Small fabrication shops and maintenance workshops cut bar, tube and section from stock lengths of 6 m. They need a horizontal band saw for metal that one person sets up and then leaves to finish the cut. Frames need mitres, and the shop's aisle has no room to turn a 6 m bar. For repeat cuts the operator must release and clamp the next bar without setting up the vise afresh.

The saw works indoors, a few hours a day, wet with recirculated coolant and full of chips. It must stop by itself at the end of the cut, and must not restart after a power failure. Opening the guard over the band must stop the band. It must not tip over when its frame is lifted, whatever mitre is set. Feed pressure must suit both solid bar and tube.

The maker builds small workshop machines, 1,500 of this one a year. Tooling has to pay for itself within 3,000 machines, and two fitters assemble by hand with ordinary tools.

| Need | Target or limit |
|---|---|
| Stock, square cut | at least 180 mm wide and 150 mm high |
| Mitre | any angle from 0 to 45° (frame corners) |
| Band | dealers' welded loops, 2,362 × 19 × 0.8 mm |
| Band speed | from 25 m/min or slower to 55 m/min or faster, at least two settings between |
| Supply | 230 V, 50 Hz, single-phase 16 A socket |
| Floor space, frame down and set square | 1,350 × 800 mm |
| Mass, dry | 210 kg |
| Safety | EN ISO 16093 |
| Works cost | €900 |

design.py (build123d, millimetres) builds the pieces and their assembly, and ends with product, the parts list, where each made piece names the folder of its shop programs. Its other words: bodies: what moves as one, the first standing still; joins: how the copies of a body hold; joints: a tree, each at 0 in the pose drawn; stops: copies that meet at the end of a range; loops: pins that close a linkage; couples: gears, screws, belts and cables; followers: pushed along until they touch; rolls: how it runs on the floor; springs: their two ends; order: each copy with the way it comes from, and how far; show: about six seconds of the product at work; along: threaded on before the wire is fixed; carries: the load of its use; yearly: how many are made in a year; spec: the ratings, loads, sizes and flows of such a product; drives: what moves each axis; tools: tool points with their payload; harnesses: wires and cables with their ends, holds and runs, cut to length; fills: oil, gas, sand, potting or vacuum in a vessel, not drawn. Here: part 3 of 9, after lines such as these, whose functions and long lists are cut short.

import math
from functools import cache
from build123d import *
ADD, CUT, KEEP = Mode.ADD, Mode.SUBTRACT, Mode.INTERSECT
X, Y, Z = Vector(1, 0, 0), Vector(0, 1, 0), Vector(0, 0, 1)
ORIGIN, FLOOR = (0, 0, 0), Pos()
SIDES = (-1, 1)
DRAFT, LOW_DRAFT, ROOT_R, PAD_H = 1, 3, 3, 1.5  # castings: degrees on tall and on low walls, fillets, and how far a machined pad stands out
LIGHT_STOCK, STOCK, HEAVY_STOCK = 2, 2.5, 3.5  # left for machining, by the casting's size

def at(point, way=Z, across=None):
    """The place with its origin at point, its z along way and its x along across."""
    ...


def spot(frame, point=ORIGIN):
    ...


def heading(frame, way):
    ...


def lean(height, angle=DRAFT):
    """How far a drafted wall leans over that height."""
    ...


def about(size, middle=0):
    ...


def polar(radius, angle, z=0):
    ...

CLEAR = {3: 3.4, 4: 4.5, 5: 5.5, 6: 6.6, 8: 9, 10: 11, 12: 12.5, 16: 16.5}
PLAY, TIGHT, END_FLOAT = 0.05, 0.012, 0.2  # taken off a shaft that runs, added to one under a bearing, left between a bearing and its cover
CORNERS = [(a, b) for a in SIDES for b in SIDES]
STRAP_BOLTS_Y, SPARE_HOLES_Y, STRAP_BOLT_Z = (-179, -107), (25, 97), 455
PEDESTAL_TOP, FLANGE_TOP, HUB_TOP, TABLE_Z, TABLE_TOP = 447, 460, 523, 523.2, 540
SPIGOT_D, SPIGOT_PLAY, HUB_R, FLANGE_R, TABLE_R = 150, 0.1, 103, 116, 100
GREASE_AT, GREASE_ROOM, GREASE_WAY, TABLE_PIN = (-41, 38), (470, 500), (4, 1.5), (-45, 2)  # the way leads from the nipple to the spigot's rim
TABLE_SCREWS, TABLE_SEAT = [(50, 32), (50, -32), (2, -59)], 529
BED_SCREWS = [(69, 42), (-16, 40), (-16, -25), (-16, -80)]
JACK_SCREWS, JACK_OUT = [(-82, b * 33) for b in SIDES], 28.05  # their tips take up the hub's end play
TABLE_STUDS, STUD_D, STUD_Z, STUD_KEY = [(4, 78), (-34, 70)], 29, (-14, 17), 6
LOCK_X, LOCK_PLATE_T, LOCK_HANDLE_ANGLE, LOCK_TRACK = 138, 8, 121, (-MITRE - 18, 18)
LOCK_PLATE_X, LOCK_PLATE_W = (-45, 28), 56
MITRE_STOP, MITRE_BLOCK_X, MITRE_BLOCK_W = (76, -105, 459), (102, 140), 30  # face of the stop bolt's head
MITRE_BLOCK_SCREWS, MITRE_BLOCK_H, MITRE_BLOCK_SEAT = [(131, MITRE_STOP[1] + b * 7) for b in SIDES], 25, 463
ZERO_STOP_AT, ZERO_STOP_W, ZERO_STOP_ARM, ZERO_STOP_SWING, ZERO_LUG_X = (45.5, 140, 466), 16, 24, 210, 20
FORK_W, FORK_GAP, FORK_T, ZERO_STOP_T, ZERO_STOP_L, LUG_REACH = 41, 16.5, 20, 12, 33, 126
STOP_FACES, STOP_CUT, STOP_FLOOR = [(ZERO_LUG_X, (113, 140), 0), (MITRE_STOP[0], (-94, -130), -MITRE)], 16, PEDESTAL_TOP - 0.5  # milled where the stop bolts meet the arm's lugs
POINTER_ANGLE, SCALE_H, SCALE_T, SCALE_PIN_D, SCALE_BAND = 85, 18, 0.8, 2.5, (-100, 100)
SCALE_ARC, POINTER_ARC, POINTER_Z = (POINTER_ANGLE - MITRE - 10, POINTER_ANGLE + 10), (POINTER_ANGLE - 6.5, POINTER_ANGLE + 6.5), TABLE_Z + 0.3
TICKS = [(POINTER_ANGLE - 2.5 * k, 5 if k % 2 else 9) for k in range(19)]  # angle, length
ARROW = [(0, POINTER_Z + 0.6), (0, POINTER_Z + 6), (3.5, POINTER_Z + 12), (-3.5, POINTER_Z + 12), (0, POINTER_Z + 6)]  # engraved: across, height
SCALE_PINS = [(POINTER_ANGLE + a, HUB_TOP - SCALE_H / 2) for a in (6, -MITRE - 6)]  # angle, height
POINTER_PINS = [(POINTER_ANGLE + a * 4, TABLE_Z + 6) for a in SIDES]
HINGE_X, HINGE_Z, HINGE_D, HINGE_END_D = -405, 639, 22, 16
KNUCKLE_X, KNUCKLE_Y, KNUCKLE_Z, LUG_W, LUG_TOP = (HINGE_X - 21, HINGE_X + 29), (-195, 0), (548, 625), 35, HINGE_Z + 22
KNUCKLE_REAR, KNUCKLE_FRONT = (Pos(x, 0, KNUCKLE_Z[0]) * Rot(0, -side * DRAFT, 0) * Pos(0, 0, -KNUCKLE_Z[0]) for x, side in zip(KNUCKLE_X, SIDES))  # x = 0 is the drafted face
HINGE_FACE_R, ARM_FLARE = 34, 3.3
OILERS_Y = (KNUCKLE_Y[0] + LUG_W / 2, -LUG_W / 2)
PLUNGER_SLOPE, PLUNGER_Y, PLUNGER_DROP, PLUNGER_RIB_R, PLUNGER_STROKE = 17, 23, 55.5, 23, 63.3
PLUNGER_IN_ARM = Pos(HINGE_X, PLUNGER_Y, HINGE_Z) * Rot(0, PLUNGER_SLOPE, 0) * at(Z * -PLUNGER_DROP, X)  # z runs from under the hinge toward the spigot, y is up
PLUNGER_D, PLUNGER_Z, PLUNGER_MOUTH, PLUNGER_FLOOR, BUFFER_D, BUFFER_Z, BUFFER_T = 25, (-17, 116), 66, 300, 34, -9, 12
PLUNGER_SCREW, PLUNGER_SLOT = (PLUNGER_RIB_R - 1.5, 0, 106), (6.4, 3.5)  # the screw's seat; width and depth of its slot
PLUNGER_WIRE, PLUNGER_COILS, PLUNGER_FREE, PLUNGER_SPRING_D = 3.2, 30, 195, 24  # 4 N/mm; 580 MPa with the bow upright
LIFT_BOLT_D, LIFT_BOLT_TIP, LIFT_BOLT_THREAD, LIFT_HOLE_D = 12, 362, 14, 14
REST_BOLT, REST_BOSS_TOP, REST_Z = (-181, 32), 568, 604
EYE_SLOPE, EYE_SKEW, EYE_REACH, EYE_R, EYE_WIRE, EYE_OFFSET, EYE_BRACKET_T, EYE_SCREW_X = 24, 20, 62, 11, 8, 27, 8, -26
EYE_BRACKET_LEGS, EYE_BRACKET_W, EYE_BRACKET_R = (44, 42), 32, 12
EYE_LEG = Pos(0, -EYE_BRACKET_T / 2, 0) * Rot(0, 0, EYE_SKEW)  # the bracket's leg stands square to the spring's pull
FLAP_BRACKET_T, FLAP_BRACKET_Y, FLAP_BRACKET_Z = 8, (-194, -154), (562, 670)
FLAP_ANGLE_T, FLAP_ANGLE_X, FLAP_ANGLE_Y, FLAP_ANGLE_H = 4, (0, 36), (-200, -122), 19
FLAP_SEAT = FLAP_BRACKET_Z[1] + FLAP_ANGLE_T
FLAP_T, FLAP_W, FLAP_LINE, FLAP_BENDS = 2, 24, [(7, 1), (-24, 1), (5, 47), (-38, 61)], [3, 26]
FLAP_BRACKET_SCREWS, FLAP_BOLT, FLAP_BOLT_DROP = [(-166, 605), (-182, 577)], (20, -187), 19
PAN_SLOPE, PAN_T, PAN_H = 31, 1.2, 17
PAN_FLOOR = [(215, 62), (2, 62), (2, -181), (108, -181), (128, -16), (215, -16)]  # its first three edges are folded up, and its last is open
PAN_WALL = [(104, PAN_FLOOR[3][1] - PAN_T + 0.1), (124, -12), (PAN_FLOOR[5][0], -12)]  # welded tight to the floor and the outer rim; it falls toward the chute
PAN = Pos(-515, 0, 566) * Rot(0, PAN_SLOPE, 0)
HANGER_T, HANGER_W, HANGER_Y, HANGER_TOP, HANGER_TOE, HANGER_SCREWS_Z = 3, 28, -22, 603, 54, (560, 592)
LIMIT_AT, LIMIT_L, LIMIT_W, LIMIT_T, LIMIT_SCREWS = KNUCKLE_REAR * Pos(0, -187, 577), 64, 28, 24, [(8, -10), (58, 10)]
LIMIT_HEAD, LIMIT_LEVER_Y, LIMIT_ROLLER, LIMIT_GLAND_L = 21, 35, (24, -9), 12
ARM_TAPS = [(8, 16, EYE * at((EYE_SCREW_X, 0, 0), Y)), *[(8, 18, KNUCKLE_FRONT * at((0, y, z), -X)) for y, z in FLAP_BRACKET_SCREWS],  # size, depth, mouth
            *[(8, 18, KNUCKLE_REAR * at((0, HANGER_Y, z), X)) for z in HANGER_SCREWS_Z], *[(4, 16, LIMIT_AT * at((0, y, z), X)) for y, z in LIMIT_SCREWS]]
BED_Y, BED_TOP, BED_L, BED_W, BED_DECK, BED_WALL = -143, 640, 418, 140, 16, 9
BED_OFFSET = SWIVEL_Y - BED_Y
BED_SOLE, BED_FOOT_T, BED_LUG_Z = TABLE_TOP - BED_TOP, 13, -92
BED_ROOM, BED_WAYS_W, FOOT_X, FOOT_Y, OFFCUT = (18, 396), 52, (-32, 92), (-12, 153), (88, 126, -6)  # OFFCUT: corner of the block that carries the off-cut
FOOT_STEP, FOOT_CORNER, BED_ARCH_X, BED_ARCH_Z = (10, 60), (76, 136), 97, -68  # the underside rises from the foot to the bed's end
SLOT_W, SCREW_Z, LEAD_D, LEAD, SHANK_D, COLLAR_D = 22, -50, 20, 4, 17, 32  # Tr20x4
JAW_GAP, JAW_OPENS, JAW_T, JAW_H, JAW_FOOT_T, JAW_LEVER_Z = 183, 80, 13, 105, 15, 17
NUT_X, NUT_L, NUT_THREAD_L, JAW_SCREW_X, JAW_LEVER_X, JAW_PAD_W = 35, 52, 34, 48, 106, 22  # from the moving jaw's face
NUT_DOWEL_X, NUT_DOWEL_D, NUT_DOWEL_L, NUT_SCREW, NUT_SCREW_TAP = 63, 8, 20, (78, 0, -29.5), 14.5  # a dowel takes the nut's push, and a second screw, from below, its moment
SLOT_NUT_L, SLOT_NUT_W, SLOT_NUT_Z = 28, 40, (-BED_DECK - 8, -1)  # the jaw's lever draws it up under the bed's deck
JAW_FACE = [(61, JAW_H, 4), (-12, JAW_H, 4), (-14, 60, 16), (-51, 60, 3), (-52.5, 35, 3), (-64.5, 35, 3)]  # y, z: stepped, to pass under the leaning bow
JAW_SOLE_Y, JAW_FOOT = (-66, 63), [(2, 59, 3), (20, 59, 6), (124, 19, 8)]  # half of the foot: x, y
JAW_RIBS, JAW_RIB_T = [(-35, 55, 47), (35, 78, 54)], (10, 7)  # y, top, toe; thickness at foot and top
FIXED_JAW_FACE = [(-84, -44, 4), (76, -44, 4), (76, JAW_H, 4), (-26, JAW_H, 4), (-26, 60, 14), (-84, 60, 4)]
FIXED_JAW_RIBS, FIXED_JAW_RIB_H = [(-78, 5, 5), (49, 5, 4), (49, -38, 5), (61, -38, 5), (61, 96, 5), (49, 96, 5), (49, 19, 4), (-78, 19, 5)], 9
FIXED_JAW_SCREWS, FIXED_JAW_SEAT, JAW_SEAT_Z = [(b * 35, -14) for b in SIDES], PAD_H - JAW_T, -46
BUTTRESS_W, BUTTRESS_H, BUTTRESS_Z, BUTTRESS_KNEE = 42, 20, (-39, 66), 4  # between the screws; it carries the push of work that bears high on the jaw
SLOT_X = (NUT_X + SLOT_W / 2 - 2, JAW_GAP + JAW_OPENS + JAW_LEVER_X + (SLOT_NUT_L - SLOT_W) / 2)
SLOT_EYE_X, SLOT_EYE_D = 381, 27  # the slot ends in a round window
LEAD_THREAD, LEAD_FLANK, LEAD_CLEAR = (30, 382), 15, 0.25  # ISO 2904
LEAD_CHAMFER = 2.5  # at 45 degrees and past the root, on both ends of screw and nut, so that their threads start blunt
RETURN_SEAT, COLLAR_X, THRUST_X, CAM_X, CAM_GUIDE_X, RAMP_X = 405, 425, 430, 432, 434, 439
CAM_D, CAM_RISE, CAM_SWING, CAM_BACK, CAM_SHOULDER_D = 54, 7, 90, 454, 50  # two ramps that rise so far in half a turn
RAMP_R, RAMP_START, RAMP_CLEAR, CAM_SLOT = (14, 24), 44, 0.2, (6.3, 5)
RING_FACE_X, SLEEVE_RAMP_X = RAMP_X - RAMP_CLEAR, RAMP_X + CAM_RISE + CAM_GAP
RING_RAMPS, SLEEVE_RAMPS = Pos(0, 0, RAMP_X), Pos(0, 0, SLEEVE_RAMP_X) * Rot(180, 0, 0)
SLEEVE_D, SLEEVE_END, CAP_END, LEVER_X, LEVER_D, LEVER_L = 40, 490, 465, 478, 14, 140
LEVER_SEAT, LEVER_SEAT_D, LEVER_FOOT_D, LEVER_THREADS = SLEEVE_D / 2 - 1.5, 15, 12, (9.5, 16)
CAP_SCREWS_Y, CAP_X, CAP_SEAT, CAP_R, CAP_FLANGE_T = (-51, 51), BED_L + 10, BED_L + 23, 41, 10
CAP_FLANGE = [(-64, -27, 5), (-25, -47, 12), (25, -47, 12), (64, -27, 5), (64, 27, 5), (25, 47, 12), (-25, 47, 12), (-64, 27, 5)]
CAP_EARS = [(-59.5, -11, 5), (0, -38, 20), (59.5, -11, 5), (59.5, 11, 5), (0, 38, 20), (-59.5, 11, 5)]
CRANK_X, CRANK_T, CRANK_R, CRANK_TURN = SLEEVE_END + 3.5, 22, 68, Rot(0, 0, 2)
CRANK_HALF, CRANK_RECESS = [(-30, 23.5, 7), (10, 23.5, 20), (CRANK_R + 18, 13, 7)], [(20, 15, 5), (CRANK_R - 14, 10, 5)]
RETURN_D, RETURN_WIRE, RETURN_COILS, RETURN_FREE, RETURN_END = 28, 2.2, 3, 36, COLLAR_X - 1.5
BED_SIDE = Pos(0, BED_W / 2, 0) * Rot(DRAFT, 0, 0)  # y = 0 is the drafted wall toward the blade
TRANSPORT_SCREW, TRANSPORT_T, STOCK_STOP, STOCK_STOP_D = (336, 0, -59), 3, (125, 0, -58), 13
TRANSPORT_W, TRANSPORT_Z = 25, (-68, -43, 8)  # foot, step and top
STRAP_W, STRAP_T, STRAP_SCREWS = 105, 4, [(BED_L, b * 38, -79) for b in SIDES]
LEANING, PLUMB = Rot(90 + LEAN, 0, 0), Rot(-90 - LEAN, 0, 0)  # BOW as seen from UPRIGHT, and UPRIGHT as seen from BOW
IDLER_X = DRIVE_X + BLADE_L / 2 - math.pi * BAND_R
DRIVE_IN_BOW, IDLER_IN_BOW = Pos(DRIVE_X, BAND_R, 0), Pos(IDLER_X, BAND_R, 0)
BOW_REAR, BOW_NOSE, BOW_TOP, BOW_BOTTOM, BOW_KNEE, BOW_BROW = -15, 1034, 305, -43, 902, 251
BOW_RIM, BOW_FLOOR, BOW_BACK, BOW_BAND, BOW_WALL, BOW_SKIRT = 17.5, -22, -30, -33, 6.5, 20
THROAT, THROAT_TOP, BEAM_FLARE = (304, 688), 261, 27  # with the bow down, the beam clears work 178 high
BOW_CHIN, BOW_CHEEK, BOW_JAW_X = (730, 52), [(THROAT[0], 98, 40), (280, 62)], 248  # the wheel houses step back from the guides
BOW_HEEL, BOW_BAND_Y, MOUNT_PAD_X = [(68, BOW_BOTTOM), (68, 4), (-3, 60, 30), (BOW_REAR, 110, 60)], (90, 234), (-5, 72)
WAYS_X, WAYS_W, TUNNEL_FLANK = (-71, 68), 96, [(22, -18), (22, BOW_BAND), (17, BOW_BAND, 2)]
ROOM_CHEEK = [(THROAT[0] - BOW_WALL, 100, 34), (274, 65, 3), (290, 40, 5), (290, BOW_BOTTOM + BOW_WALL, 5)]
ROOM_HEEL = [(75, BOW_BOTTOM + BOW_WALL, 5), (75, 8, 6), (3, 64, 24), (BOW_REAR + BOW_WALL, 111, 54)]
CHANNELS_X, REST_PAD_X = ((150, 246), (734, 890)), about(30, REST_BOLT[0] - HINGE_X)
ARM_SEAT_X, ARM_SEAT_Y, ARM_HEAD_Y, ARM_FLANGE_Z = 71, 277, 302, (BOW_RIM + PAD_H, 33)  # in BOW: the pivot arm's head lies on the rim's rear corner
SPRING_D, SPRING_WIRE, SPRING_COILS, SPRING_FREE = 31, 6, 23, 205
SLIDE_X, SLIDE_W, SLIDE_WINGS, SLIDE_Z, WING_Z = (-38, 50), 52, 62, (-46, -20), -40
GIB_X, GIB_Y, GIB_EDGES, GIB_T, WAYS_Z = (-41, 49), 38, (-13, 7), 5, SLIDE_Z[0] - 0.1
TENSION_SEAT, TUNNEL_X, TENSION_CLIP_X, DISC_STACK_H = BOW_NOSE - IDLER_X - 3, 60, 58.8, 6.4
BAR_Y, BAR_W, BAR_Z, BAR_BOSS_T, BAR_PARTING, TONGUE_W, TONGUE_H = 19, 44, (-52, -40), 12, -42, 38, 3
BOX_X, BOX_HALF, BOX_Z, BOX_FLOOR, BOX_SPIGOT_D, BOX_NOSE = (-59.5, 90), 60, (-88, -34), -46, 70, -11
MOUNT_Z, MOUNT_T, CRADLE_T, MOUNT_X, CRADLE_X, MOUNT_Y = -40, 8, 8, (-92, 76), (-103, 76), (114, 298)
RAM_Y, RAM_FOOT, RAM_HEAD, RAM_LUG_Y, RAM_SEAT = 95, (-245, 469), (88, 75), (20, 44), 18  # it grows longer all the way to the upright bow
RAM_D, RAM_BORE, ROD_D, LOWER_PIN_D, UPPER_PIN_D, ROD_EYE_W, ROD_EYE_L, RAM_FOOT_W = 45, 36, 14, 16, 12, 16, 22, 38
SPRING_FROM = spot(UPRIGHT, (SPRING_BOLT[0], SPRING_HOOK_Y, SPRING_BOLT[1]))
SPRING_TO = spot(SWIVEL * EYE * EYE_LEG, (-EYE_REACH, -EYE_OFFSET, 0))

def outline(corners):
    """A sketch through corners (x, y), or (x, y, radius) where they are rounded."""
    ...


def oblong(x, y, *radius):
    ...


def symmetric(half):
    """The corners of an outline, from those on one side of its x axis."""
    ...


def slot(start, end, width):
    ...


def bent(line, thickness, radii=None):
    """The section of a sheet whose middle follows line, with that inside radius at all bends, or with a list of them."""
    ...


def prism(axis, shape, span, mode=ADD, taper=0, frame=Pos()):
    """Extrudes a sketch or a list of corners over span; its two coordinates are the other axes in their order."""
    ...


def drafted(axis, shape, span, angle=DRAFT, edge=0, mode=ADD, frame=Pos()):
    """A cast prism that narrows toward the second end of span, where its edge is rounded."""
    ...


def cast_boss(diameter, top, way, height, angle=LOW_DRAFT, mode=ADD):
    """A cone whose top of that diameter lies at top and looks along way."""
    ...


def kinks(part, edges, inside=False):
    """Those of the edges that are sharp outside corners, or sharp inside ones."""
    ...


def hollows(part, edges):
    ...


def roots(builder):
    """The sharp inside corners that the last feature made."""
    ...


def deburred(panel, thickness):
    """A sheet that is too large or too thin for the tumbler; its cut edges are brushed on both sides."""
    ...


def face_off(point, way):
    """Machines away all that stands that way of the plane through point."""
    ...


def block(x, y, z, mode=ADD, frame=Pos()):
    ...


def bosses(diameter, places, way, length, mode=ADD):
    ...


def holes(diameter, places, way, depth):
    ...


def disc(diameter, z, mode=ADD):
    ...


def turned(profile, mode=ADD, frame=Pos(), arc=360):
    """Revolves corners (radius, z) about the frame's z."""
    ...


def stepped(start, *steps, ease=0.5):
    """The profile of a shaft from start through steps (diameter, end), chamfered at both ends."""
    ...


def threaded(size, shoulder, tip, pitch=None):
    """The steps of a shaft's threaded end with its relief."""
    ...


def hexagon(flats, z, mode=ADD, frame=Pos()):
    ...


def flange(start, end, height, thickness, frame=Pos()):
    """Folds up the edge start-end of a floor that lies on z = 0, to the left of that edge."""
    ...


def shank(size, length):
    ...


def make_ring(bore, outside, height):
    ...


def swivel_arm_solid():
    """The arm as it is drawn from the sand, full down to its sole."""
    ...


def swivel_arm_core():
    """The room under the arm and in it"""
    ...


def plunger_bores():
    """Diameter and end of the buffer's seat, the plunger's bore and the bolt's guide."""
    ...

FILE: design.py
def make_swivel_arm():
    foot = (RAM_FOOT[0], RAM_LUG_Y[1], RAM_FOOT[1])
    with BuildPart() as arm:
        add(swivel_arm_solid())
        add(swivel_arm_core(), mode=CUT)
        face_off(Z * PEDESTAL_TOP, -Z)
        disc(2 * HUB_R, (HUB_TOP, TABLE_TOP), CUT)
        disc(SPIGOT_D, (PEDESTAL_TOP, HUB_TOP), CUT)
        holes(30, [(*REST_BOLT, REST_BOSS_TOP)], Z, STOCK)
        with BuildSketch(Plane.XY.offset(HUB_TOP - SCALE_H)):  # milled band that carries the scale
            SlotArc(Edge.make_three_point_arc(*[polar(TABLE_R + 10, angle) for angle in (SCALE_BAND[0], 0, SCALE_BAND[1])]), 20)
        extrude(amount=SCALE_H, mode=CUT)
        turned(oblong((HUB_R + 1, FLANGE_R), (FLANGE_TOP, FLANGE_TOP + 5)), CUT, Rot(0, 0, LOCK_TRACK[0]), LOCK_TRACK[1] - LOCK_TRACK[0])
        for y, side in zip(KNUCKLE_Y, SIDES):  # the hinge's thrust faces
            block(about(100, HINGE_X), (y, y + side * 50), (HINGE_Z - HINGE_FACE_R, LUG_TOP), CUT)
        for x, y, turn in STOP_FACES:
            prism("Z", slot(*[(x + STOP_CUT / 2, end) for end in y], STOP_CUT), (STOP_FLOOR, FLANGE_TOP + 12), CUT, frame=Rot(0, 0, turn))
        holes(HINGE_D, [(HINGE_X, 0, HINGE_Z)], -Y, -KNUCKLE_Y[0])
        holes(6, [(HINGE_X, y, LUG_TOP) for y in OILERS_Y], -Z, LUG_TOP - HINGE_Z)
        holes(10, [(*REST_BOLT, REST_BOSS_TOP)], -Z, 32)
        for diameter, end in plunger_bores():
            holes(diameter, [spot(PLUNGER_IN_ARM, Z * (PLUNGER_MOUTH - STOCK))], heading(PLUNGER_IN_ARM, Z), end - PLUNGER_MOUTH + STOCK)
        for diameter, way in ((6, -Y), (12, Y)):
            holes(diameter, [spot(PLUNGER_IN_ARM, PLUNGER_SCREW)], way, PLUNGER_D / 2)
        block(about(60), (0, 10), about(2 * RAM_SEAT), CUT, Pos(foot))
        holes(LOWER_PIN_D, [foot], -Y, RAM_LUG_Y[1] - RAM_LUG_Y[0])
        for size, depth, mouth in ARM_TAPS:
            holes(size, [spot(mouth)], heading(mouth, Z), depth)
        for angle, z in SCALE_PINS:
            holes(SCALE_PIN_D, [polar(TABLE_R, angle, z)], polar(-1, angle), 7)
    return arm.part


@cache
def make_oiler():
    """Drive-in oiler DIN 3410 F, with its ball."""
    with BuildPart() as oiler:
        turned([(0, -6), (2.7, -6), (3.01, -5.4), (3.01, 0), (1.4, 0), (1.4, -0.8), (0, -0.3)])
    return oiler.part


def make_table():
    with BuildPart() as table:
        turned(stepped(TABLE_Z, (2 * TABLE_R, TABLE_TOP), ease=0.8))
        for diameter, places in ((CLEAR[10], TABLE_SCREWS), (8, BED_SCREWS + JACK_SCREWS), (10, TABLE_STUDS), (6, [GREASE_AT, TABLE_PIN])):
            holes(diameter, [(x, y, TABLE_Z) for x, y in places], Z, 20)
        holes(18, [(x, y, TABLE_SEAT) for x, y in TABLE_SCREWS], Z, 20)
        for angle, z in POINTER_PINS:
            holes(SCALE_PIN_D, [polar(TABLE_R, angle, z)], polar(-1, angle), 7)
    return table.part


@cache
def make_table_stud():
    with BuildPart() as stud:
        turned(stepped(STUD_Z[0], *threaded(10, 0, STUD_Z[0]), (17, STUD_Z[1] - 3), (STUD_D, STUD_Z[1]), ease=1))
        hexagon(STUD_KEY, (STUD_Z[1] - STUD_KEY, STUD_Z[1]), CUT)
    return stud.part


def curved_plate(arc, z, pins):
    turned([(TABLE_R, z[0]), (TABLE_R + SCALE_T, z[0]), (TABLE_R + SCALE_T, z[1]), (TABLE_R, z[1])], frame=Rot(0, 0, arc[0]), arc=arc[1] - arc[0])
    for angle, height in pins:
        holes(SCALE_PIN_D + 0.3, [polar(TABLE_R - 1, angle, height)], polar(1, angle), 3)


def make_scale():
    with BuildPart() as plate:
        curved_plate(SCALE_ARC, (HUB_TOP - SCALE_H + 0.5, HUB_TOP), SCALE_PINS)
        for angle, length in TICKS:
            block(about(0.6, TABLE_R + SCALE_T), about(0.3), (HUB_TOP - length, HUB_TOP - 0.5), CUT, Rot(0, 0, angle))
    return plate.part


def make_pointer():
    with BuildPart() as plate:
        curved_plate(POINTER_ARC, (POINTER_Z, POINTER_Z + 14), POINTER_PINS)
        for start, end in zip(ARROW, ARROW[1:]):
            prism("X", slot(start, end, 0.3), about(0.6, TABLE_R + SCALE_T), CUT, frame=Rot(0, 0, POINTER_ANGLE))
    return plate.part


def make_lock_plate():
    with BuildPart() as plate:
        block(LOCK_PLATE_X, about(LOCK_PLATE_W), (0, LOCK_PLATE_T))
        holes(2 * HUB_R + 3, [(-LOCK_X, 0)], Z, LOCK_PLATE_T)  # its end follows the hub, which keeps it square
        fillet(plate.edges().filter_by(Axis.Z), 3)
        disc(CLEAR[10], (0, LOCK_PLATE_T), CUT)
    return plate.part


def make_mitre_block():
    top = PEDESTAL_TOP + MITRE_BLOCK_H
    with BuildPart() as stop:
        block(MITRE_BLOCK_X, about(MITRE_BLOCK_W, MITRE_STOP[1]), (PEDESTAL_TOP, top))
        holes(8, [(MITRE_BLOCK_X[0], *MITRE_STOP[1:])], X, 20)
        holes(CLEAR[6], [(x, y, top) for x, y in MITRE_BLOCK_SCREWS], -Z, MITRE_BLOCK_H)
        holes(11, [(x, y, top) for x, y in MITRE_BLOCK_SCREWS], -Z, top - MITRE_BLOCK_SEAT)
    return stop.part


def make_zero_stop():
    half = ZERO_STOP_T / 2
    with BuildPart() as stop:
        prism("X", [(0, -half), (0, half), (-ZERO_STOP_L, half, 1), (-ZERO_STOP_L, -half, 1)], about(ZERO_STOP_W))
        bosses(ZERO_STOP_T, [(-ZERO_STOP_W / 2, 0, 0)], X, ZERO_STOP_W)
        holes(6.2, [(-ZERO_STOP_W / 2, 0, 0)], X, ZERO_STOP_W)
        holes(6, [(-ZERO_STOP_W / 2, -ZERO_STOP_ARM, 0)], X, ZERO_STOP_W)
    return stop.part


def make_spring_bracket():
    foot, leg = EYE_BRACKET_LEGS
    with BuildPart() as bracket:
        prism("Z", bent([spot(EYE_LEG) - X * foot, spot(EYE_LEG), spot(EYE_LEG, Y * -leg)], EYE_BRACKET_T, EYE_BRACKET_R), about(EYE_BRACKET_W))
        holes(CLEAR[8], [(EYE_SCREW_X, 0, 0)], -Y, EYE_BRACKET_T)
        holes(CLEAR[10], [spot(EYE_LEG, (-EYE_BRACKET_T, -EYE_OFFSET, 0))], heading(EYE_LEG, X), 2 * EYE_BRACKET_T)
    return bracket.part


def make_eye_bolt():
    with BuildPart() as bolt:
        Torus(EYE_R, EYE_WIRE / 2, rotation=(0, 0, 90))
        turned(stepped(EYE_R, (EYE_WIRE - 1, 26), (10, 105)), frame=at(ORIGIN, X))
    return bolt.part


def make_balance_spring():
    span, radius = SPRING_TO - SPRING_FROM, SPRING_D / 2
    skew = math.sqrt(1 - span.normalized().Y ** 2)
    first = radius - (5 + SPRING_WIRE / 2) / skew + 0.05  # middles of the two hooks
    last = span.length - (EYE_R - EYE_WIRE / 2 - SPRING_WIRE / 2) - radius + 0.6
    start, end, tip = 38, last - 10, (-radius, 0, first + 14)
    with BuildPart() as spring:
        with BuildLine() as wire:
            coil = Helix((end - start) / SPRING_COILS, end - start, radius, (0, 0, start), mode=Mode.PRIVATE).rotate(Axis.Z, 90)
            add(coil)
            Line(tip, (-radius, 0, first))
            ThreePointArc((-radius, 0, first), (0, 0, first - radius), (radius, 0, first))
            leg = Line((radius, 0, first), (radius, 0, start - 14))
            Spline(leg @ 1, coil @ 0, tangents=(Z, coil % 0))
            Spline(coil @ 1, (-radius, 0, last), tangents=(coil % 1, Z))
            ThreePointArc((-radius, 0, last), (0, 0, last + radius), (0.96 * radius, 0, last + 0.28 * radius))
        with BuildSketch(Plane(tip, z_dir=Z)) as section:
            Circle(SPRING_WIRE / 2)
        sweep(section.sketch, wire.wire())
    return spring.part

def make_flap_bracket():
    with BuildPart() as bracket:
        prism("X", oblong(FLAP_BRACKET_Y, FLAP_BRACKET_Z), (0, FLAP_BRACKET_T))
        holes(CLEAR[8], [(0, y, z) for y, z in FLAP_BRACKET_SCREWS], X, FLAP_BRACKET_T)
    return bracket.part


def make_flap_angle():
    """Roofs the hinge shaft against the chips that fall from the bow."""
    top, front = FLAP_SEAT - FLAP_ANGLE_T / 2, FLAP_ANGLE_X[1] - FLAP_ANGLE_T / 2
    with BuildPart() as angle:
        prism("Y", bent([(FLAP_ANGLE_X[0], top), (front, top), (front, FLAP_SEAT - FLAP_ANGLE_H)], FLAP_ANGLE_T), FLAP_ANGLE_Y)
        holes(6, [(*FLAP_BOLT, FLAP_SEAT)], -Z, FLAP_ANGLE_T)
    return angle.part


def make_splash_flap():
    with BuildPart() as flap:
        prism("Y", bent(FLAP_LINE, FLAP_T, FLAP_BENDS), about(FLAP_W))
        disc(CLEAR[6], (0, FLAP_T), CUT)
    return flap.part


def drip_pan_panel():
    """Rides with the swivel and leads what drips from the bow back into the tray."""
    with BuildPart() as pan:
        prism("Z", PAN_FLOOR, (0, PAN_T))
        for start, end in zip(PAN_FLOOR, PAN_FLOOR[1:4]):
            relief = (Vector(end) - Vector(start)).normalized() / 2
            flange(Vector(start) + relief, Vector(end) - relief, PAN_H, PAN_T)
    return pan.part


def make_drip_pan():
    return deburred(drip_pan_panel(), PAN_T)


def make_pan_wall():
    with BuildPart() as wall:
        prism("Z", bent(PAN_WALL, PAN_T), (PAN_T, PAN_H))
        fillet(wall.edges().group_by(Axis.Z)[0].sort_by(Axis.Y)[0], PAN_T)  # it fits into the rim's bend
    return wall.part


def make_pan_hanger():
    x, toe = -HANGER_T / 2, spot(KNUCKLE_REAR.inverse() * PAN, (HANGER_TOE, 0, PAN_T + HANGER_T / 2))
    heel = toe.Z - lean(x - toe.X, PAN_SLOPE - DRAFT)
    with BuildPart() as hanger:
        prism("Y", bent([(x, HANGER_TOP), (x, heel), (toe.X, toe.Z)], HANGER_T), about(HANGER_W, HANGER_Y))
        holes(CLEAR[8], [(0, HANGER_Y, z) for z in HANGER_SCREWS_Z], -X, HANGER_T)
    return hanger.part


def plunger_slot():
    """Its end lies on the screw that keeps the plunger in; it is longer than the stroke by what the buffer gives."""
    end = PLUNGER_SCREW[2] - (PLUNGER_SLOT[0] - 6) / 2
    return slot((0, end - PLUNGER_STROKE - BUFFER_T / 2), (0, end), PLUNGER_SLOT[0])


def make_plunger():
    head, end = PLUNGER_Z
    with BuildPart() as plunger:
        turned(stepped(head, (BUFFER_D, BUFFER_Z), (PLUNGER_D - 2 * PLAY, end), ease=1))
        disc(10, (end - LIFT_BOLT_THREAD - 6, end), CUT)
        prism("X", plunger_slot(), (PLUNGER_D / 2 - PLUNGER_SLOT[1], PLUNGER_D), CUT)
    return plunger.part


def make_lift_bolt():
    """Its point lies flat on the spigot, and leads it into the hole."""
    shoulder, radius = PLUNGER_Z[1], LIFT_BOLT_D / 2
    start, point = shoulder - LIFT_BOLT_THREAD, LIFT_BOLT_TIP - lean(radius / 2, 25)
    with BuildPart() as bolt:
        turned(stepped(start, *threaded(10, shoulder, start), (LIFT_BOLT_D, point), ease=1)[:-3] + [(radius, point), (radius / 2, LIFT_BOLT_TIP), (0, LIFT_BOLT_TIP)])
    return bolt.part


def make_plunger_spring():
    return make_ring(PLUNGER_SPRING_D - 2 * PLUNGER_WIRE, PLUNGER_SPRING_D, PLUNGER_FLOOR - PLUNGER_Z[1])


def make_limit_switch():
    shaft = at((-LIMIT_T / 2, 0, 0), -Y)
    with BuildPart() as switch:
        prism("X", oblong((0, LIMIT_L), about(LIMIT_W), 3), (-LIMIT_T, 0))
        prism("Z", oblong(about(LIMIT_HEAD), about(LIMIT_HEAD), 3), (0, LIMIT_HEAD), frame=shaft)
        bosses(4.5, [spot(shaft, (a * 7.5, b * 7.5, LIMIT_HEAD)) for a, b in CORNERS], -Y, 1.5)
        bosses(12, [spot(shaft, Z * LIMIT_HEAD)], -Y, 7)
        bosses(14, [spot(shaft, Z * -LIMIT_L)], Y, LIMIT_GLAND_L)
        holes(6.1, [spot(shaft, Z * 5)], -Y, LIMIT_LEVER_Y)
        holes(CLEAR[4], [(0, y, z) for y, z in LIMIT_SCREWS], -X, LIMIT_T)
    return switch.part


def make_limit_lever():
    """The pivot arm's tail pushes its roller aside as the cut ends."""
    with BuildPart() as lever:
        turned(stepped(5.1, (6, LIMIT_LEVER_Y - 6), (12, LIMIT_LEVER_Y + 3), (7, LIMIT_LEVER_Y + 6)))
        prism("Z", slot((0, 0), LIMIT_ROLLER, 8), (LIMIT_LEVER_Y - 1, LIMIT_LEVER_Y + 2))
        turned(stepped(LIMIT_LEVER_Y, (5, LIMIT_LEVER_Y + 3), (14, LIMIT_LEVER_Y + 10), (6, LIMIT_LEVER_Y + 11)), frame=Pos(LIMIT_ROLLER))
    return lever.part


# ======== Vise

def vise_bed_solid():
    """The bed as it is drawn from the sand, full down to its sole."""
    sole, (block_x, block_y, block_z), (rear, front), (near, far) = BED_SOLE - HEAVY_STOCK, OFFCUT, FOOT_X, FOOT_Y
    spread, end = lean(-sole), CAP_X + HEAVY_STOCK
    with BuildPart() as bed:
        drafted("Z", oblong((-2 - spread, BED_L), about(BED_W + 2 * spread), 4), (sole, HEAVY_STOCK))
        drafted("Z", oblong((-2 - spread, block_x + spread), (0, block_y + spread), 4), (sole, block_z + STOCK))  # carries the off-cut, just under the blade
        fillet([edge for edge in roots(bed) if edge.bounding_box().size.Z > 50], ROOT_R)
        pad = [(y, SCREW_Z + z, radius) for y, z, radius in CAP_FLANGE[4:]]
        prism("X", [(-pad[0][0] - spread, sole), (pad[0][0] + spread, sole), *pad], (BED_L - 5, end))  # takes the cam housing and the strap
        face_off((end, 0, sole), (-sole, 0, spread))
        fillet([edge for edge in bed.faces().sort_by_distance((BED_L - 1, 45, -6))[0].edges() if abs(edge.center().Y) < pad[0][0] + 3 and sole + 1 < edge.center().Z < -1], 2)
        drafted("Z", [(rear, near, 4), (FOOT_STEP[0], near, 4), (*FOOT_STEP, 4), (front + 3, FOOT_STEP[1], 4), (front + 3, FOOT_CORNER[1], 4), (FOOT_CORNER[0], far, 4), (rear, far, 4)],
                (sole, BED_SOLE + BED_FOOT_T + PAD_H), 2, 1.5)
        fillet(roots(bed), 2)
    return bed.part


def vise_bed_core():
    """The room under the bed and in it."""
    wall, deep = BED_W / 2 - BED_WALL, BED_SOLE - 20
    with BuildPart() as core:
        drafted("Z", oblong(BED_ROOM, about(2 * wall + 4), 10), (deep, 2 * PAD_H - BED_DECK), edge=4)
        drafted("Z", oblong((SLOT_X[0] - 12, SLOT_X[1] + 11), about(BED_WAYS_W), 6), (2 * PAD_H - BED_DECK, -BED_DECK - STOCK), 10, mode=CUT)  # ways of the nut
        fillet(core.faces().sort_by(Axis.Z)[-1].inner_wires()[0].edges(), 2)
        drafted("Z", oblong((12, OFFCUT[0] - 8), (BED_W / 2 + 2, OFFCUT[1] - 9), 10), (deep, OFFCUT[2] - 10), edge=4)
        prism("Y", [(BED_ARCH_X, deep), (BED_ARCH_X, BED_SOLE), (BED_ARCH_X + 4, BED_LUG_Z, 3), (BED_L, BED_ARCH_Z, 2), (BED_L, BED_LUG_Z), (CAP_X + 20, BED_LUG_Z), (CAP_X + 20, deep)], about(BED_W + 20))
        (wide, high, _), (narrow, low, _) = CAP_FLANGE[4:6]
        for b in SIDES:  # the end pad follows the cam housing's flange
            prism("X", [(b * narrow, deep), (b * narrow, SCREW_Z - low), (b * wide, SCREW_Z - high), (b * (wide + 10), SCREW_Z - high + 5), (b * (wide + 10), deep)], (BED_L, CAP_X + 20))
    return core.part


def make_vise_bed():
    bolts, (block_x, block_y, block_z) = [(x, y + BED_OFFSET, BED_SOLE + BED_FOOT_T) for x, y in BED_SCREWS], OFFCUT
    with BuildPart() as bed:
        add(vise_bed_solid())
        add(vise_bed_core(), mode=CUT)
        block((FOOT_X[0], CAP_X), (-BED_W, FOOT_Y[1]), (BED_SOLE, 0), KEEP)
        block((SLOT_X[0] - 14, SLOT_X[1] + 13), about(BED_WAYS_W + 2), (SCREW_Z, -BED_DECK), CUT)
        block((-10, 0), (-BED_W, FOOT_Y[1]), (JAW_SEAT_Z, 0), CUT)
        block((0, block_x + 10), (BED_W / 2 + 0.2, block_y + 5), (block_z, 0), CUT)
        prism("Z", slot(*[(x, 0) for x in SLOT_X], SLOT_W), (-BED_DECK, 0), CUT)
        holes(SLOT_EYE_D, [X * SLOT_EYE_X], -Z, BED_DECK + 1)
        holes(LEAD_D + 0.5, [(CAP_X, 0, SCREW_Z)], -X, 40)
        holes(34, [(RETURN_SEAT, 0, SCREW_Z)], X, 25)
        holes(8, [(CAP_X, y, SCREW_Z) for y in CAP_SCREWS_Y], -X, 20)
        holes(10, [(0, y, z) for y, z in FIXED_JAW_SCREWS], X, 22)
        holes(8, STRAP_SCREWS, X, CAP_X - BED_L)
        holes(CLEAR[8], bolts, -Z, BED_FOOT_T)
        holes(18, bolts, Z, PAD_H)
        for diameter, place in ((6, TRANSPORT_SCREW), (STOCK_STOP_D, STOCK_STOP)):
            holes(diameter, [spot(BED_SIDE, place)], heading(BED_SIDE, -Y), BED_WALL + 2)
    return bed.part


def fixed_jaw_casting():
    with BuildPart() as jaw:
        drafted("X", FIXED_JAW_FACE, (STOCK, -JAW_T), 2, 2)
        with BuildPart():  # ribs
            drafted("X", FIXED_JAW_RIBS, (-JAW_T, -JAW_T - FIXED_JAW_RIB_H), 8, 2.5)
            with BuildPart() as buttress:
                drafted("X", oblong(about(BUTTRESS_W), BUTTRESS_Z, 8), (-JAW_T, -JAW_T - BUTTRESS_H - 1), 8)
                prism("Y", [(0, JAW_SEAT_Z), (-JAW_T - BUTTRESS_H, JAW_SEAT_Z), (-JAW_T - BUTTRESS_H, BUTTRESS_KNEE, 40), (-JAW_T - 5, BUTTRESS_Z[1]), (0, BUTTRESS_Z[1] + 1)], about(BED_W), KEEP)
                fillet([edge for edge in kinks(buttress.part, buttress.edges()) if edge.center().X < -JAW_T - 1], 2.5)
        fillet(hollows(jaw.part, jaw.edges()), 2)
    return jaw.part


def make_fixed_jaw():
    with BuildPart() as jaw:
        add(fixed_jaw_casting())
        face_off(ORIGIN, X)
        holes(CLEAR[10], [(0, y, z) for y, z in FIXED_JAW_SCREWS], -X, JAW_T)
        holes(18, [(FIXED_JAW_SEAT, y, z) for y, z in FIXED_JAW_SCREWS], -X, JAW_T)
    return jaw.part


def moving_jaw_casting():
    sole = -HEAVY_STOCK
    with BuildPart() as jaw:
        prism("X", [(y, sole) for y in JAW_SOLE_Y] + JAW_FACE, (-10, 20))
        prism("Y", [(sole, sole), (JAW_T, sole), (JAW_T - 2, JAW_H), (sole + 2, JAW_H)], about(200), KEEP)
        fillet([edge for edge in jaw.faces().sort_by(Axis.X)[-1].edges() if edge.center().Z > 0], 2)
        drafted("Z", symmetric(JAW_FOOT), (sole, JAW_FOOT_T), 2, 2)
        for y, top, toe in JAW_RIBS:
            with BuildPart() as rib:
                prism("Y", [(5, 5), (toe + 7, 5), (JAW_T + 3, top, 4), (5, top)], about(12, y))
                prism("X", [(side, 5) for side in about(JAW_RIB_T[0], y)] + [(side, top) for side in about(JAW_RIB_T[1], y)[::-1]], (0, 70), KEEP)
                fillet([edge for edge in rib.edges() if edge.center().Z > 6 and edge.center().X > 6 and abs(edge.center().Y - y) > 1], 2)
        cast_boss(JAW_PAD_W, (JAW_SCREW_X, 0, JAW_LEVER_Z + STOCK), Z, 4 + STOCK, 10)
        drafted("Z", slot(NUT_SCREW[:2], (JAW_LEVER_X, 0), JAW_PAD_W + 1.5), (JAW_FOOT_T, JAW_LEVER_Z + STOCK), 10)  # long pad under the lever
        fillet(hollows(jaw.part, jaw.edges()), 2)
    return jaw.part


def make_moving_jaw():
    with BuildPart() as jaw:
        add(moving_jaw_casting())
        block((0, 130), about(140), (0, JAW_H), KEEP)
        prism("Z", slot((JAW_SCREW_X, 0), (JAW_LEVER_X, 0), JAW_PAD_W + 3), (JAW_LEVER_Z, JAW_LEVER_Z + STOCK), CUT)
        holes(NUT_DOWEL_D + TIGHT, [X * NUT_DOWEL_X], Z, NUT_DOWEL_L / 2 + 1)
        holes(8, [NUT_SCREW[:2]], Z, NUT_SCREW_TAP)
        holes(CLEAR[10], [(JAW_SCREW_X, 0, 0), (JAW_LEVER_X, 0, 0)], Z, JAW_LEVER_Z)
    return jaw.part


def lead_groove(inner, outer, width):
    """One turn of the left-hand groove between two radii, that wide on the pitch line; it opens toward the second."""
    pitch_r, opens = LEAD_D / 2 - LEAD / 4, math.copysign(1, outer - inner)
    flank = [(r, width / 2 + opens * lean(r - pitch_r, LEAD_FLANK)) for r in (inner, outer)]
    with BuildPart() as groove:
        with BuildLine():
            turn = Helix(LEAD, LEAD, pitch_r, lefthand=True)
        sweep(Plane.XZ * outline(flank + [(r, -z) for r, z in flank[::-1]]), turn, is_frenet=True)
    return groove.part


def vise_nut_casting():
    under, start = -BED_DECK - 0.1, NUT_X - STOCK
    with BuildPart() as nut:
        drafted("X", oblong(about(50), (under - 16, 10), 4), (start, NUT_X + NUT_L + 2))
        drafted("X", [(-18, under - 5), (-18, SCREW_Z - 18, 17), (18, SCREW_Z - 18, 17), (18, under - 5)], (start, NUT_X + NUT_THREAD_L), 1.5)
        fillet(roots(nut), 2)
        prism("Y", [(start, 2 * STOCK), (NUT_X + NUT_L + 2, STOCK), (NUT_X + NUT_L + 2, 20), (start, 20)], about(60), CUT)
    return nut.part


def make_vise_nut():
    width, bore, first = SLOT_W - 0.1, (LEAD_D - LEAD) / 2, NUT_X - (JAW_GAP + NUT_X - LEAD_THREAD[0]) % LEAD - LEAD
    with BuildPart() as nut:
        add(vise_nut_casting())
        face_off(X * NUT_X, -X)
        face_off(ORIGIN, Z)
        with BuildSketch():  # its tongue runs in the bed's slot
            Rectangle(400, 100)
            add(slot((NUT_X + width / 2, 0), (NUT_X + NUT_L - width / 2, 0), width), mode=CUT)
        extrude(amount=-BED_DECK - 0.1, mode=CUT)
        holes(10, [X * JAW_SCREW_X], -Z, 27)
        holes(NUT_DOWEL_D - TIGHT, [X * NUT_DOWEL_X], -Z, NUT_DOWEL_L / 2 + 1)
        holes(CLEAR[8], [NUT_SCREW], Z, -NUT_SCREW[2])
        holes(14, [NUT_SCREW], -Z, STOCK)
        turned([(0, 0), (bore + LEAD_CHAMFER, 0), (bore, LEAD_CHAMFER), (bore, NUT_THREAD_L - LEAD_CHAMFER), (bore + LEAD_CHAMFER, NUT_THREAD_L), (0, NUT_THREAD_L)], CUT, at((NUT_X, 0, SCREW_Z), X))
        with Locations(*[at((x + LEAD / 2, 0, SCREW_Z), X) * CRANK_TURN for x in range(first - LEAD, NUT_X + NUT_THREAD_L, LEAD)]):
            add(lead_groove(LEAD_D / 2 + LEAD_CLEAR, bore - LEAD_CLEAR, LEAD / 2), mode=CUT)
    return nut.part


def make_slot_nut():
    (low, high), width = SLOT_NUT_Z, SLOT_W - 0.1
    with BuildPart() as nut:
        prism("Z", oblong(about(SLOT_NUT_L + 2), about(SLOT_NUT_W), 2), (low, -BED_DECK))
        prism("Z", slot(*[(x, 0) for x in about(SLOT_NUT_L - width)], width), (-BED_DECK, high))
        disc(10, SLOT_NUT_Z, CUT)
    return nut.part


def lead_screw_blank():
    crest, neck = LEAD_D / 2, LEAD_D / 2 - LEAD_CHAMFER
    with BuildPart() as screw:
        turned(stepped(LEAD_THREAD[0], (LEAD_D, LEAD_THREAD[1]), (2 * neck, LEAD_THREAD[1] + 2 * LEAD), (LEAD_D, COLLAR_X), (SHANK_D + 0.04, THRUST_X), (SHANK_D - PLAY, CRANK_X + CRANK_T - 2), ease=1))
        for end, side in zip(LEAD_THREAD, SIDES):
            turned([(neck, end), (crest, end), (crest, end - side * LEAD_CHAMFER)], CUT)
    return screw.part


def make_lead_screw():
    with BuildPart() as screw:
        add(lead_screw_blank(), rotation=(0, 0, 90))
        with Locations(*[(0, 0, z) for z in range(LEAD_THREAD[0] - 2 * LEAD, LEAD_THREAD[1] + 1, LEAD)]):
            add(lead_groove((LEAD_D - LEAD) / 2 - LEAD_CLEAR, LEAD_D / 2 + LEAD_CLEAR, LEAD / 2 + 0.2), mode=CUT)
        holes(5, [(0, -10, CRANK_X + CRANK_T / 2)], Y, 20)
    return screw.part


def make_thrust_collar():
    return make_ring(SHANK_D, COLLAR_D, THRUST_X - COLLAR_X)


def make_thrust_washer():
    return make_ring(SHANK_D + 0.2, COLLAR_D, CAM_X - THRUST_X)


def make_return_spring():
    return make_ring(RETURN_D - 2 * RETURN_WIRE, RETURN_D, RETURN_END - RETURN_SEAT)


@cache
def cam_ramps():
    """Two helical ramps that rise from z = 0; the cutter runs out between them."""
    with BuildPart() as ramp:
        with BuildLine():
            rims = [Spline(*[polar(radius, angle, CAM_RISE * angle / 180) for angle in range(RAMP_START, 181, 4)]) for radius in RAMP_R]
        extrude(Face.make_surface_from_curves(*[rim.edge() for rim in rims]), CAM_RISE + 0.5, dir=-Z)
    return [Rot(0, 0, angle) * ramp.part for angle in (0, 180)]


def cam_ring_body():
    turned(stepped(CAM_X, (CAM_D - PLAY, RING_FACE_X)))
    disc(SHANK_D, (CAM_X, RAMP_X), CUT)


def make_cam_ring():
    width, depth = CAM_SLOT
    with BuildPart() as ring:
        cam_ring_body()
        with Locations(RING_RAMPS):
            add(cam_ramps())
        block(about(width), (-CAM_D, depth - CAM_D / 2), (CAM_X, CAM_BACK), CUT)  # the guide pin keeps it from turning
    return ring.part


def cam_sleeve_body():
    turned(stepped(SLEEVE_RAMP_X + RAMP_CLEAR, (CAM_SHOULDER_D - 0.6, CAM_BACK), (SLEEVE_D - PLAY, SLEEVE_END)))
    disc(SHANK_D, (RAMP_X, SLEEVE_END), CUT)


def make_cam_sleeve():
    with BuildPart() as sleeve:
        cam_sleeve_body()
        with Locations(SLEEVE_RAMPS):
            add(cam_ramps())
        holes(LEVER_SEAT_D, [(0, LEVER_SEAT, LEVER_X)], Y, 5)
        holes(LEVER_FOOT_D, [(0, LEVER_SEAT, LEVER_X)], -Y, LEVER_SEAT)
    return sleeve.part


def cam_housing_casting():
    sole, lip = CAP_X - STOCK, SLEEVE_D / 2 + 3
    with BuildPart() as housing:
        drafted("Z", CAP_FLANGE, (sole, CAP_X + CAP_FLANGE_T), 2, 1.5)
        drafted("Z", CAP_EARS, (CAP_X + CAP_FLANGE_T, CAP_SEAT + PAD_H), 2, 1.5)
        turned([(0, CAP_X), (CAP_R + 1, CAP_X), (CAP_R, CAP_END, 3), (0, CAP_END)])
        fillet(hollows(housing.part, housing.edges()), 2)
        with BuildPart():  # the lip on which the lever ends its swing
            turned([(lip, CAP_END - 6), (CAP_R - 5.5, CAP_END - 6), (CAP_R - 6.5, CAP_END + 7, 4), (lip + 6, LEVER_X + 2, 3), (lip + 1, LEVER_X + 2)])
            block(about(100), (0, 60), about(60), CUT, Pos(0, 0, LEVER_X) * Rot(LOW_DRAFT, 0, 0) * Pos(0, -LEVER_D / 2, 0))
        fillet(roots(housing), 2)
    return housing.part


def make_cam_housing():
    with BuildPart() as housing:
        add(cam_housing_casting())
        face_off(Z * CAP_X, -Z)
        turned([(0, CAP_X), (CAM_D / 2 + 0.5, CAP_X), (CAM_D / 2, CAP_X + 0.5), (CAM_D / 2, RING_FACE_X), (CAM_SHOULDER_D / 2, RING_FACE_X), (CAM_SHOULDER_D / 2, CAM_BACK),
                (SLEEVE_D / 2 + 0.5, CAM_BACK), (SLEEVE_D / 2, CAM_BACK + 0.5), (SLEEVE_D / 2, CAP_END), (0, CAP_END)], CUT)
        holes(CLEAR[8], [(y, 0, CAP_X) for y in CAP_SCREWS_Y], Z, 20)
        holes(15, [(y, 0, CAP_SEAT) for y in CAP_SCREWS_Y], Z, 40)
        holes(6, [(0, -50, CAM_GUIDE_X)], Y, 30)
    return housing.part


def make_clamp_lever():
    foot, head = LEVER_SEAT - LEVER_THREADS[0], LEVER_L + LEVER_THREADS[1]
    with BuildPart() as lever:  # M12x1 in the sleeve, M10 in the grip
        turned(stepped(foot, *threaded(LEVER_FOOT_D, LEVER_SEAT, foot, 1), (LEVER_D, LEVER_L), *threaded(10, LEVER_L, head), ease=0.8))
    return lever.part


def make_lever_grip():
    with BuildPart() as grip:
        turned([(5, 0), (10, 0), (12.5, 30, 200), (12, 58, 2), (0, 58), (0, 20), (5, 20)])
    return grip.part


def crank_casting():
    with BuildPart() as crank:
        drafted("Z", symmetric(CRANK_HALF), (-STOCK, CRANK_T + PAD_H), 2, 2.5)
        drafted("Z", symmetric(CRANK_RECESS), (CRANK_T + PAD_H, CRANK_T - 3), 10, 2.5, CUT)
        turned([(0, CRANK_T), (18.5, CRANK_T), (17.5, CRANK_T + 5, 2), (0, CRANK_T + 5)])
    return crank.part


def make_crank():
    with BuildPart() as crank:
        add(crank_casting())
        face_off(ORIGIN, -Z)
        disc(SHANK_D, (0, CRANK_T), CUT)
        holes(5, [(0, -30, CRANK_T / 2)], Y, 60)
        holes(8, [(CRANK_R, 0, 0)], Z, CRANK_T)
        holes(20, [(CRANK_R, 0, CRANK_T)], Z, 5)
    return crank.part


def make_crank_handle():
    with BuildPart() as handle:
        turned([(0, 0), (9.5, 0), (10, 18), (12.5, 58, 200), (12, 85, 3), (6.5, 85), (6.5, 83), (0, 83)])
        disc(11, (83, 85.5))
        shank(8, 14)
    return handle.part


def make_bed_strap():
    low = STRAP_BOLT_Z - BED_TOP
    with BuildPart() as strap:
        prism("X", oblong(about(STRAP_W), (low - 16, BED_ARCH_Z - 2), 3), (BED_L - STRAP_T, BED_L))
        holes(CLEAR[8], STRAP_SCREWS + [(BED_L, y - BED_Y, low) for y in STRAP_BOLTS_Y], -X, STRAP_T)
    return strap.part


def make_transport_bracket():
    """The lowered bow is tied to its upright leg."""
    wall, leg = TRANSPORT_T / 2, BED_OFFSET - BED_W / 2 + BOW_SKIRT + 1.5 + TRANSPORT_T / 2
    foot, step, top = TRANSPORT_Z
    with BuildPart() as bracket:
        prism("X", bent([(wall, foot), (wall, step), (leg, step), (leg, top)], TRANSPORT_T), about(TRANSPORT_W, TRANSPORT_SCREW[0]))
        holes(CLEAR[6], [TRANSPORT_SCREW], Y, TRANSPORT_T)
    return bracket.part


# ======== Bow

def bow_room():
    """The room for wheels and blade."""
    wall, top, beam = BOW_WALL, BOW_TOP - BOW_WALL, THROAT_TOP + BOW_WALL
    gate, chin = BOW_CHIN[0] - 10, BOW_CHIN[1] + BOW_WALL
    with BuildPart() as room:
        drafted("Z", [(BOW_REAR + wall, ARM_SEAT_Y, 6), (ARM_SEAT_X, ARM_SEAT_Y, 6), (ARM_SEAT_X, top, 6), (BOW_KNEE + 1, top, 114), (BOW_NOSE - wall, BOW_BROW - 4, 6), (BOW_NOSE - wall, BOW_BOTTOM + wall, 114),
                      (gate, BOW_BOTTOM + wall, 5), (gate, chin, 3), (THROAT[1] + wall, chin, 5), (THROAT[1] + wall, beam, 10), (THROAT[0] - wall, beam, 10),
                      *ROOM_CHEEK, *ROOM_HEEL], (BOW_RIM, BOW_FLOOR), edge=ROOT_R)
        face_off(spot(PLUMB, Y * (BOW_SKIRT - 6)), heading(PLUMB, Y))
        fillet([edge for edge in kinks(room.part, room.edges()) if edge.center().Z < BOW_RIM - 0.1], 2)
    return room.part


def bow_shell():
    """The bow's outside with the pads on its back: what the pattern draws from the sand."""
    with BuildPart() as shell:
        drafted("Z", [(BOW_REAR, BOW_TOP, 7), (BOW_KNEE, BOW_TOP, 120), (BOW_NOSE, BOW_BROW, 8), (BOW_NOSE, BOW_BOTTOM, 120), (BOW_CHIN[0], BOW_BOTTOM), BOW_CHIN, (THROAT[1], BOW_CHIN[1], 7),
                      (THROAT[1], THROAT_TOP), (THROAT[0], THROAT_TOP), *BOW_CHEEK, (BOW_JAW_X + 8, 56), (BOW_JAW_X, BOW_BOTTOM), *BOW_HEEL], (BOW_RIM, BOW_BACK), edge=5)
        face_off(spot(PLUMB, Y * BOW_SKIRT), heading(PLUMB, Y))  # the skirt hangs plumb beside the blade
        drafted("Z", oblong((THROAT[1] + 9, BOW_NOSE - 9), BOW_BAND_Y, 8), (BOW_BACK, BOW_BAND), 30, 2)
        fillet(roots(shell), 2)
        for frame, corners, face in ((IDLER_IN_BOW, oblong(WAYS_X, about(WAYS_W), 6), WAYS_Z), (DRIVE_IN_BOW, oblong((BOX_X[0] - 4, BOX_X[1] + 4), about(2 * BOX_HALF + 8), 10), BOX_Z[1]),
                                     (Pos(), oblong(MOUNT_PAD_X, (MOUNT_Y[0] + 4, MOUNT_Y[1] - 6), 8), MOUNT_Z)):  # for tensioner, gearbox and motor
            drafted("Z", corners, (BOW_BACK, face - HEAVY_STOCK), LOW_DRAFT, frame=frame)
            fillet(roots(shell), ROOT_R)
        for x in CHANNELS_X:  # for the guide bars
            drafted("Z", oblong(x, about(BAR_W + 12, BAR_Y), 3), (-15, BAR_Z[1] - HEAVY_STOCK - TONGUE_H), 2)
            fillet(roots(shell), 2)
        with BuildPart():  # tunnel of the tension screw
            flank = [*TUNNEL_FLANK, (16.5, SLIDE_Z[0], 8)]
            prism("X", flank + [(-y, *rest) for y, *rest in flank[::-1]], (TUNNEL_X, BOW_NOSE - IDLER_X), frame=IDLER_IN_BOW)
            face_off((BOW_NOSE, 0, BOW_RIM), (1, 0, -lean(1)))
        fillet(hollows(shell.part, [edge for edge in shell.edges() if 0 < edge.center().X - IDLER_X < WAYS_X[1] + 10]), 2)
    return shell.part
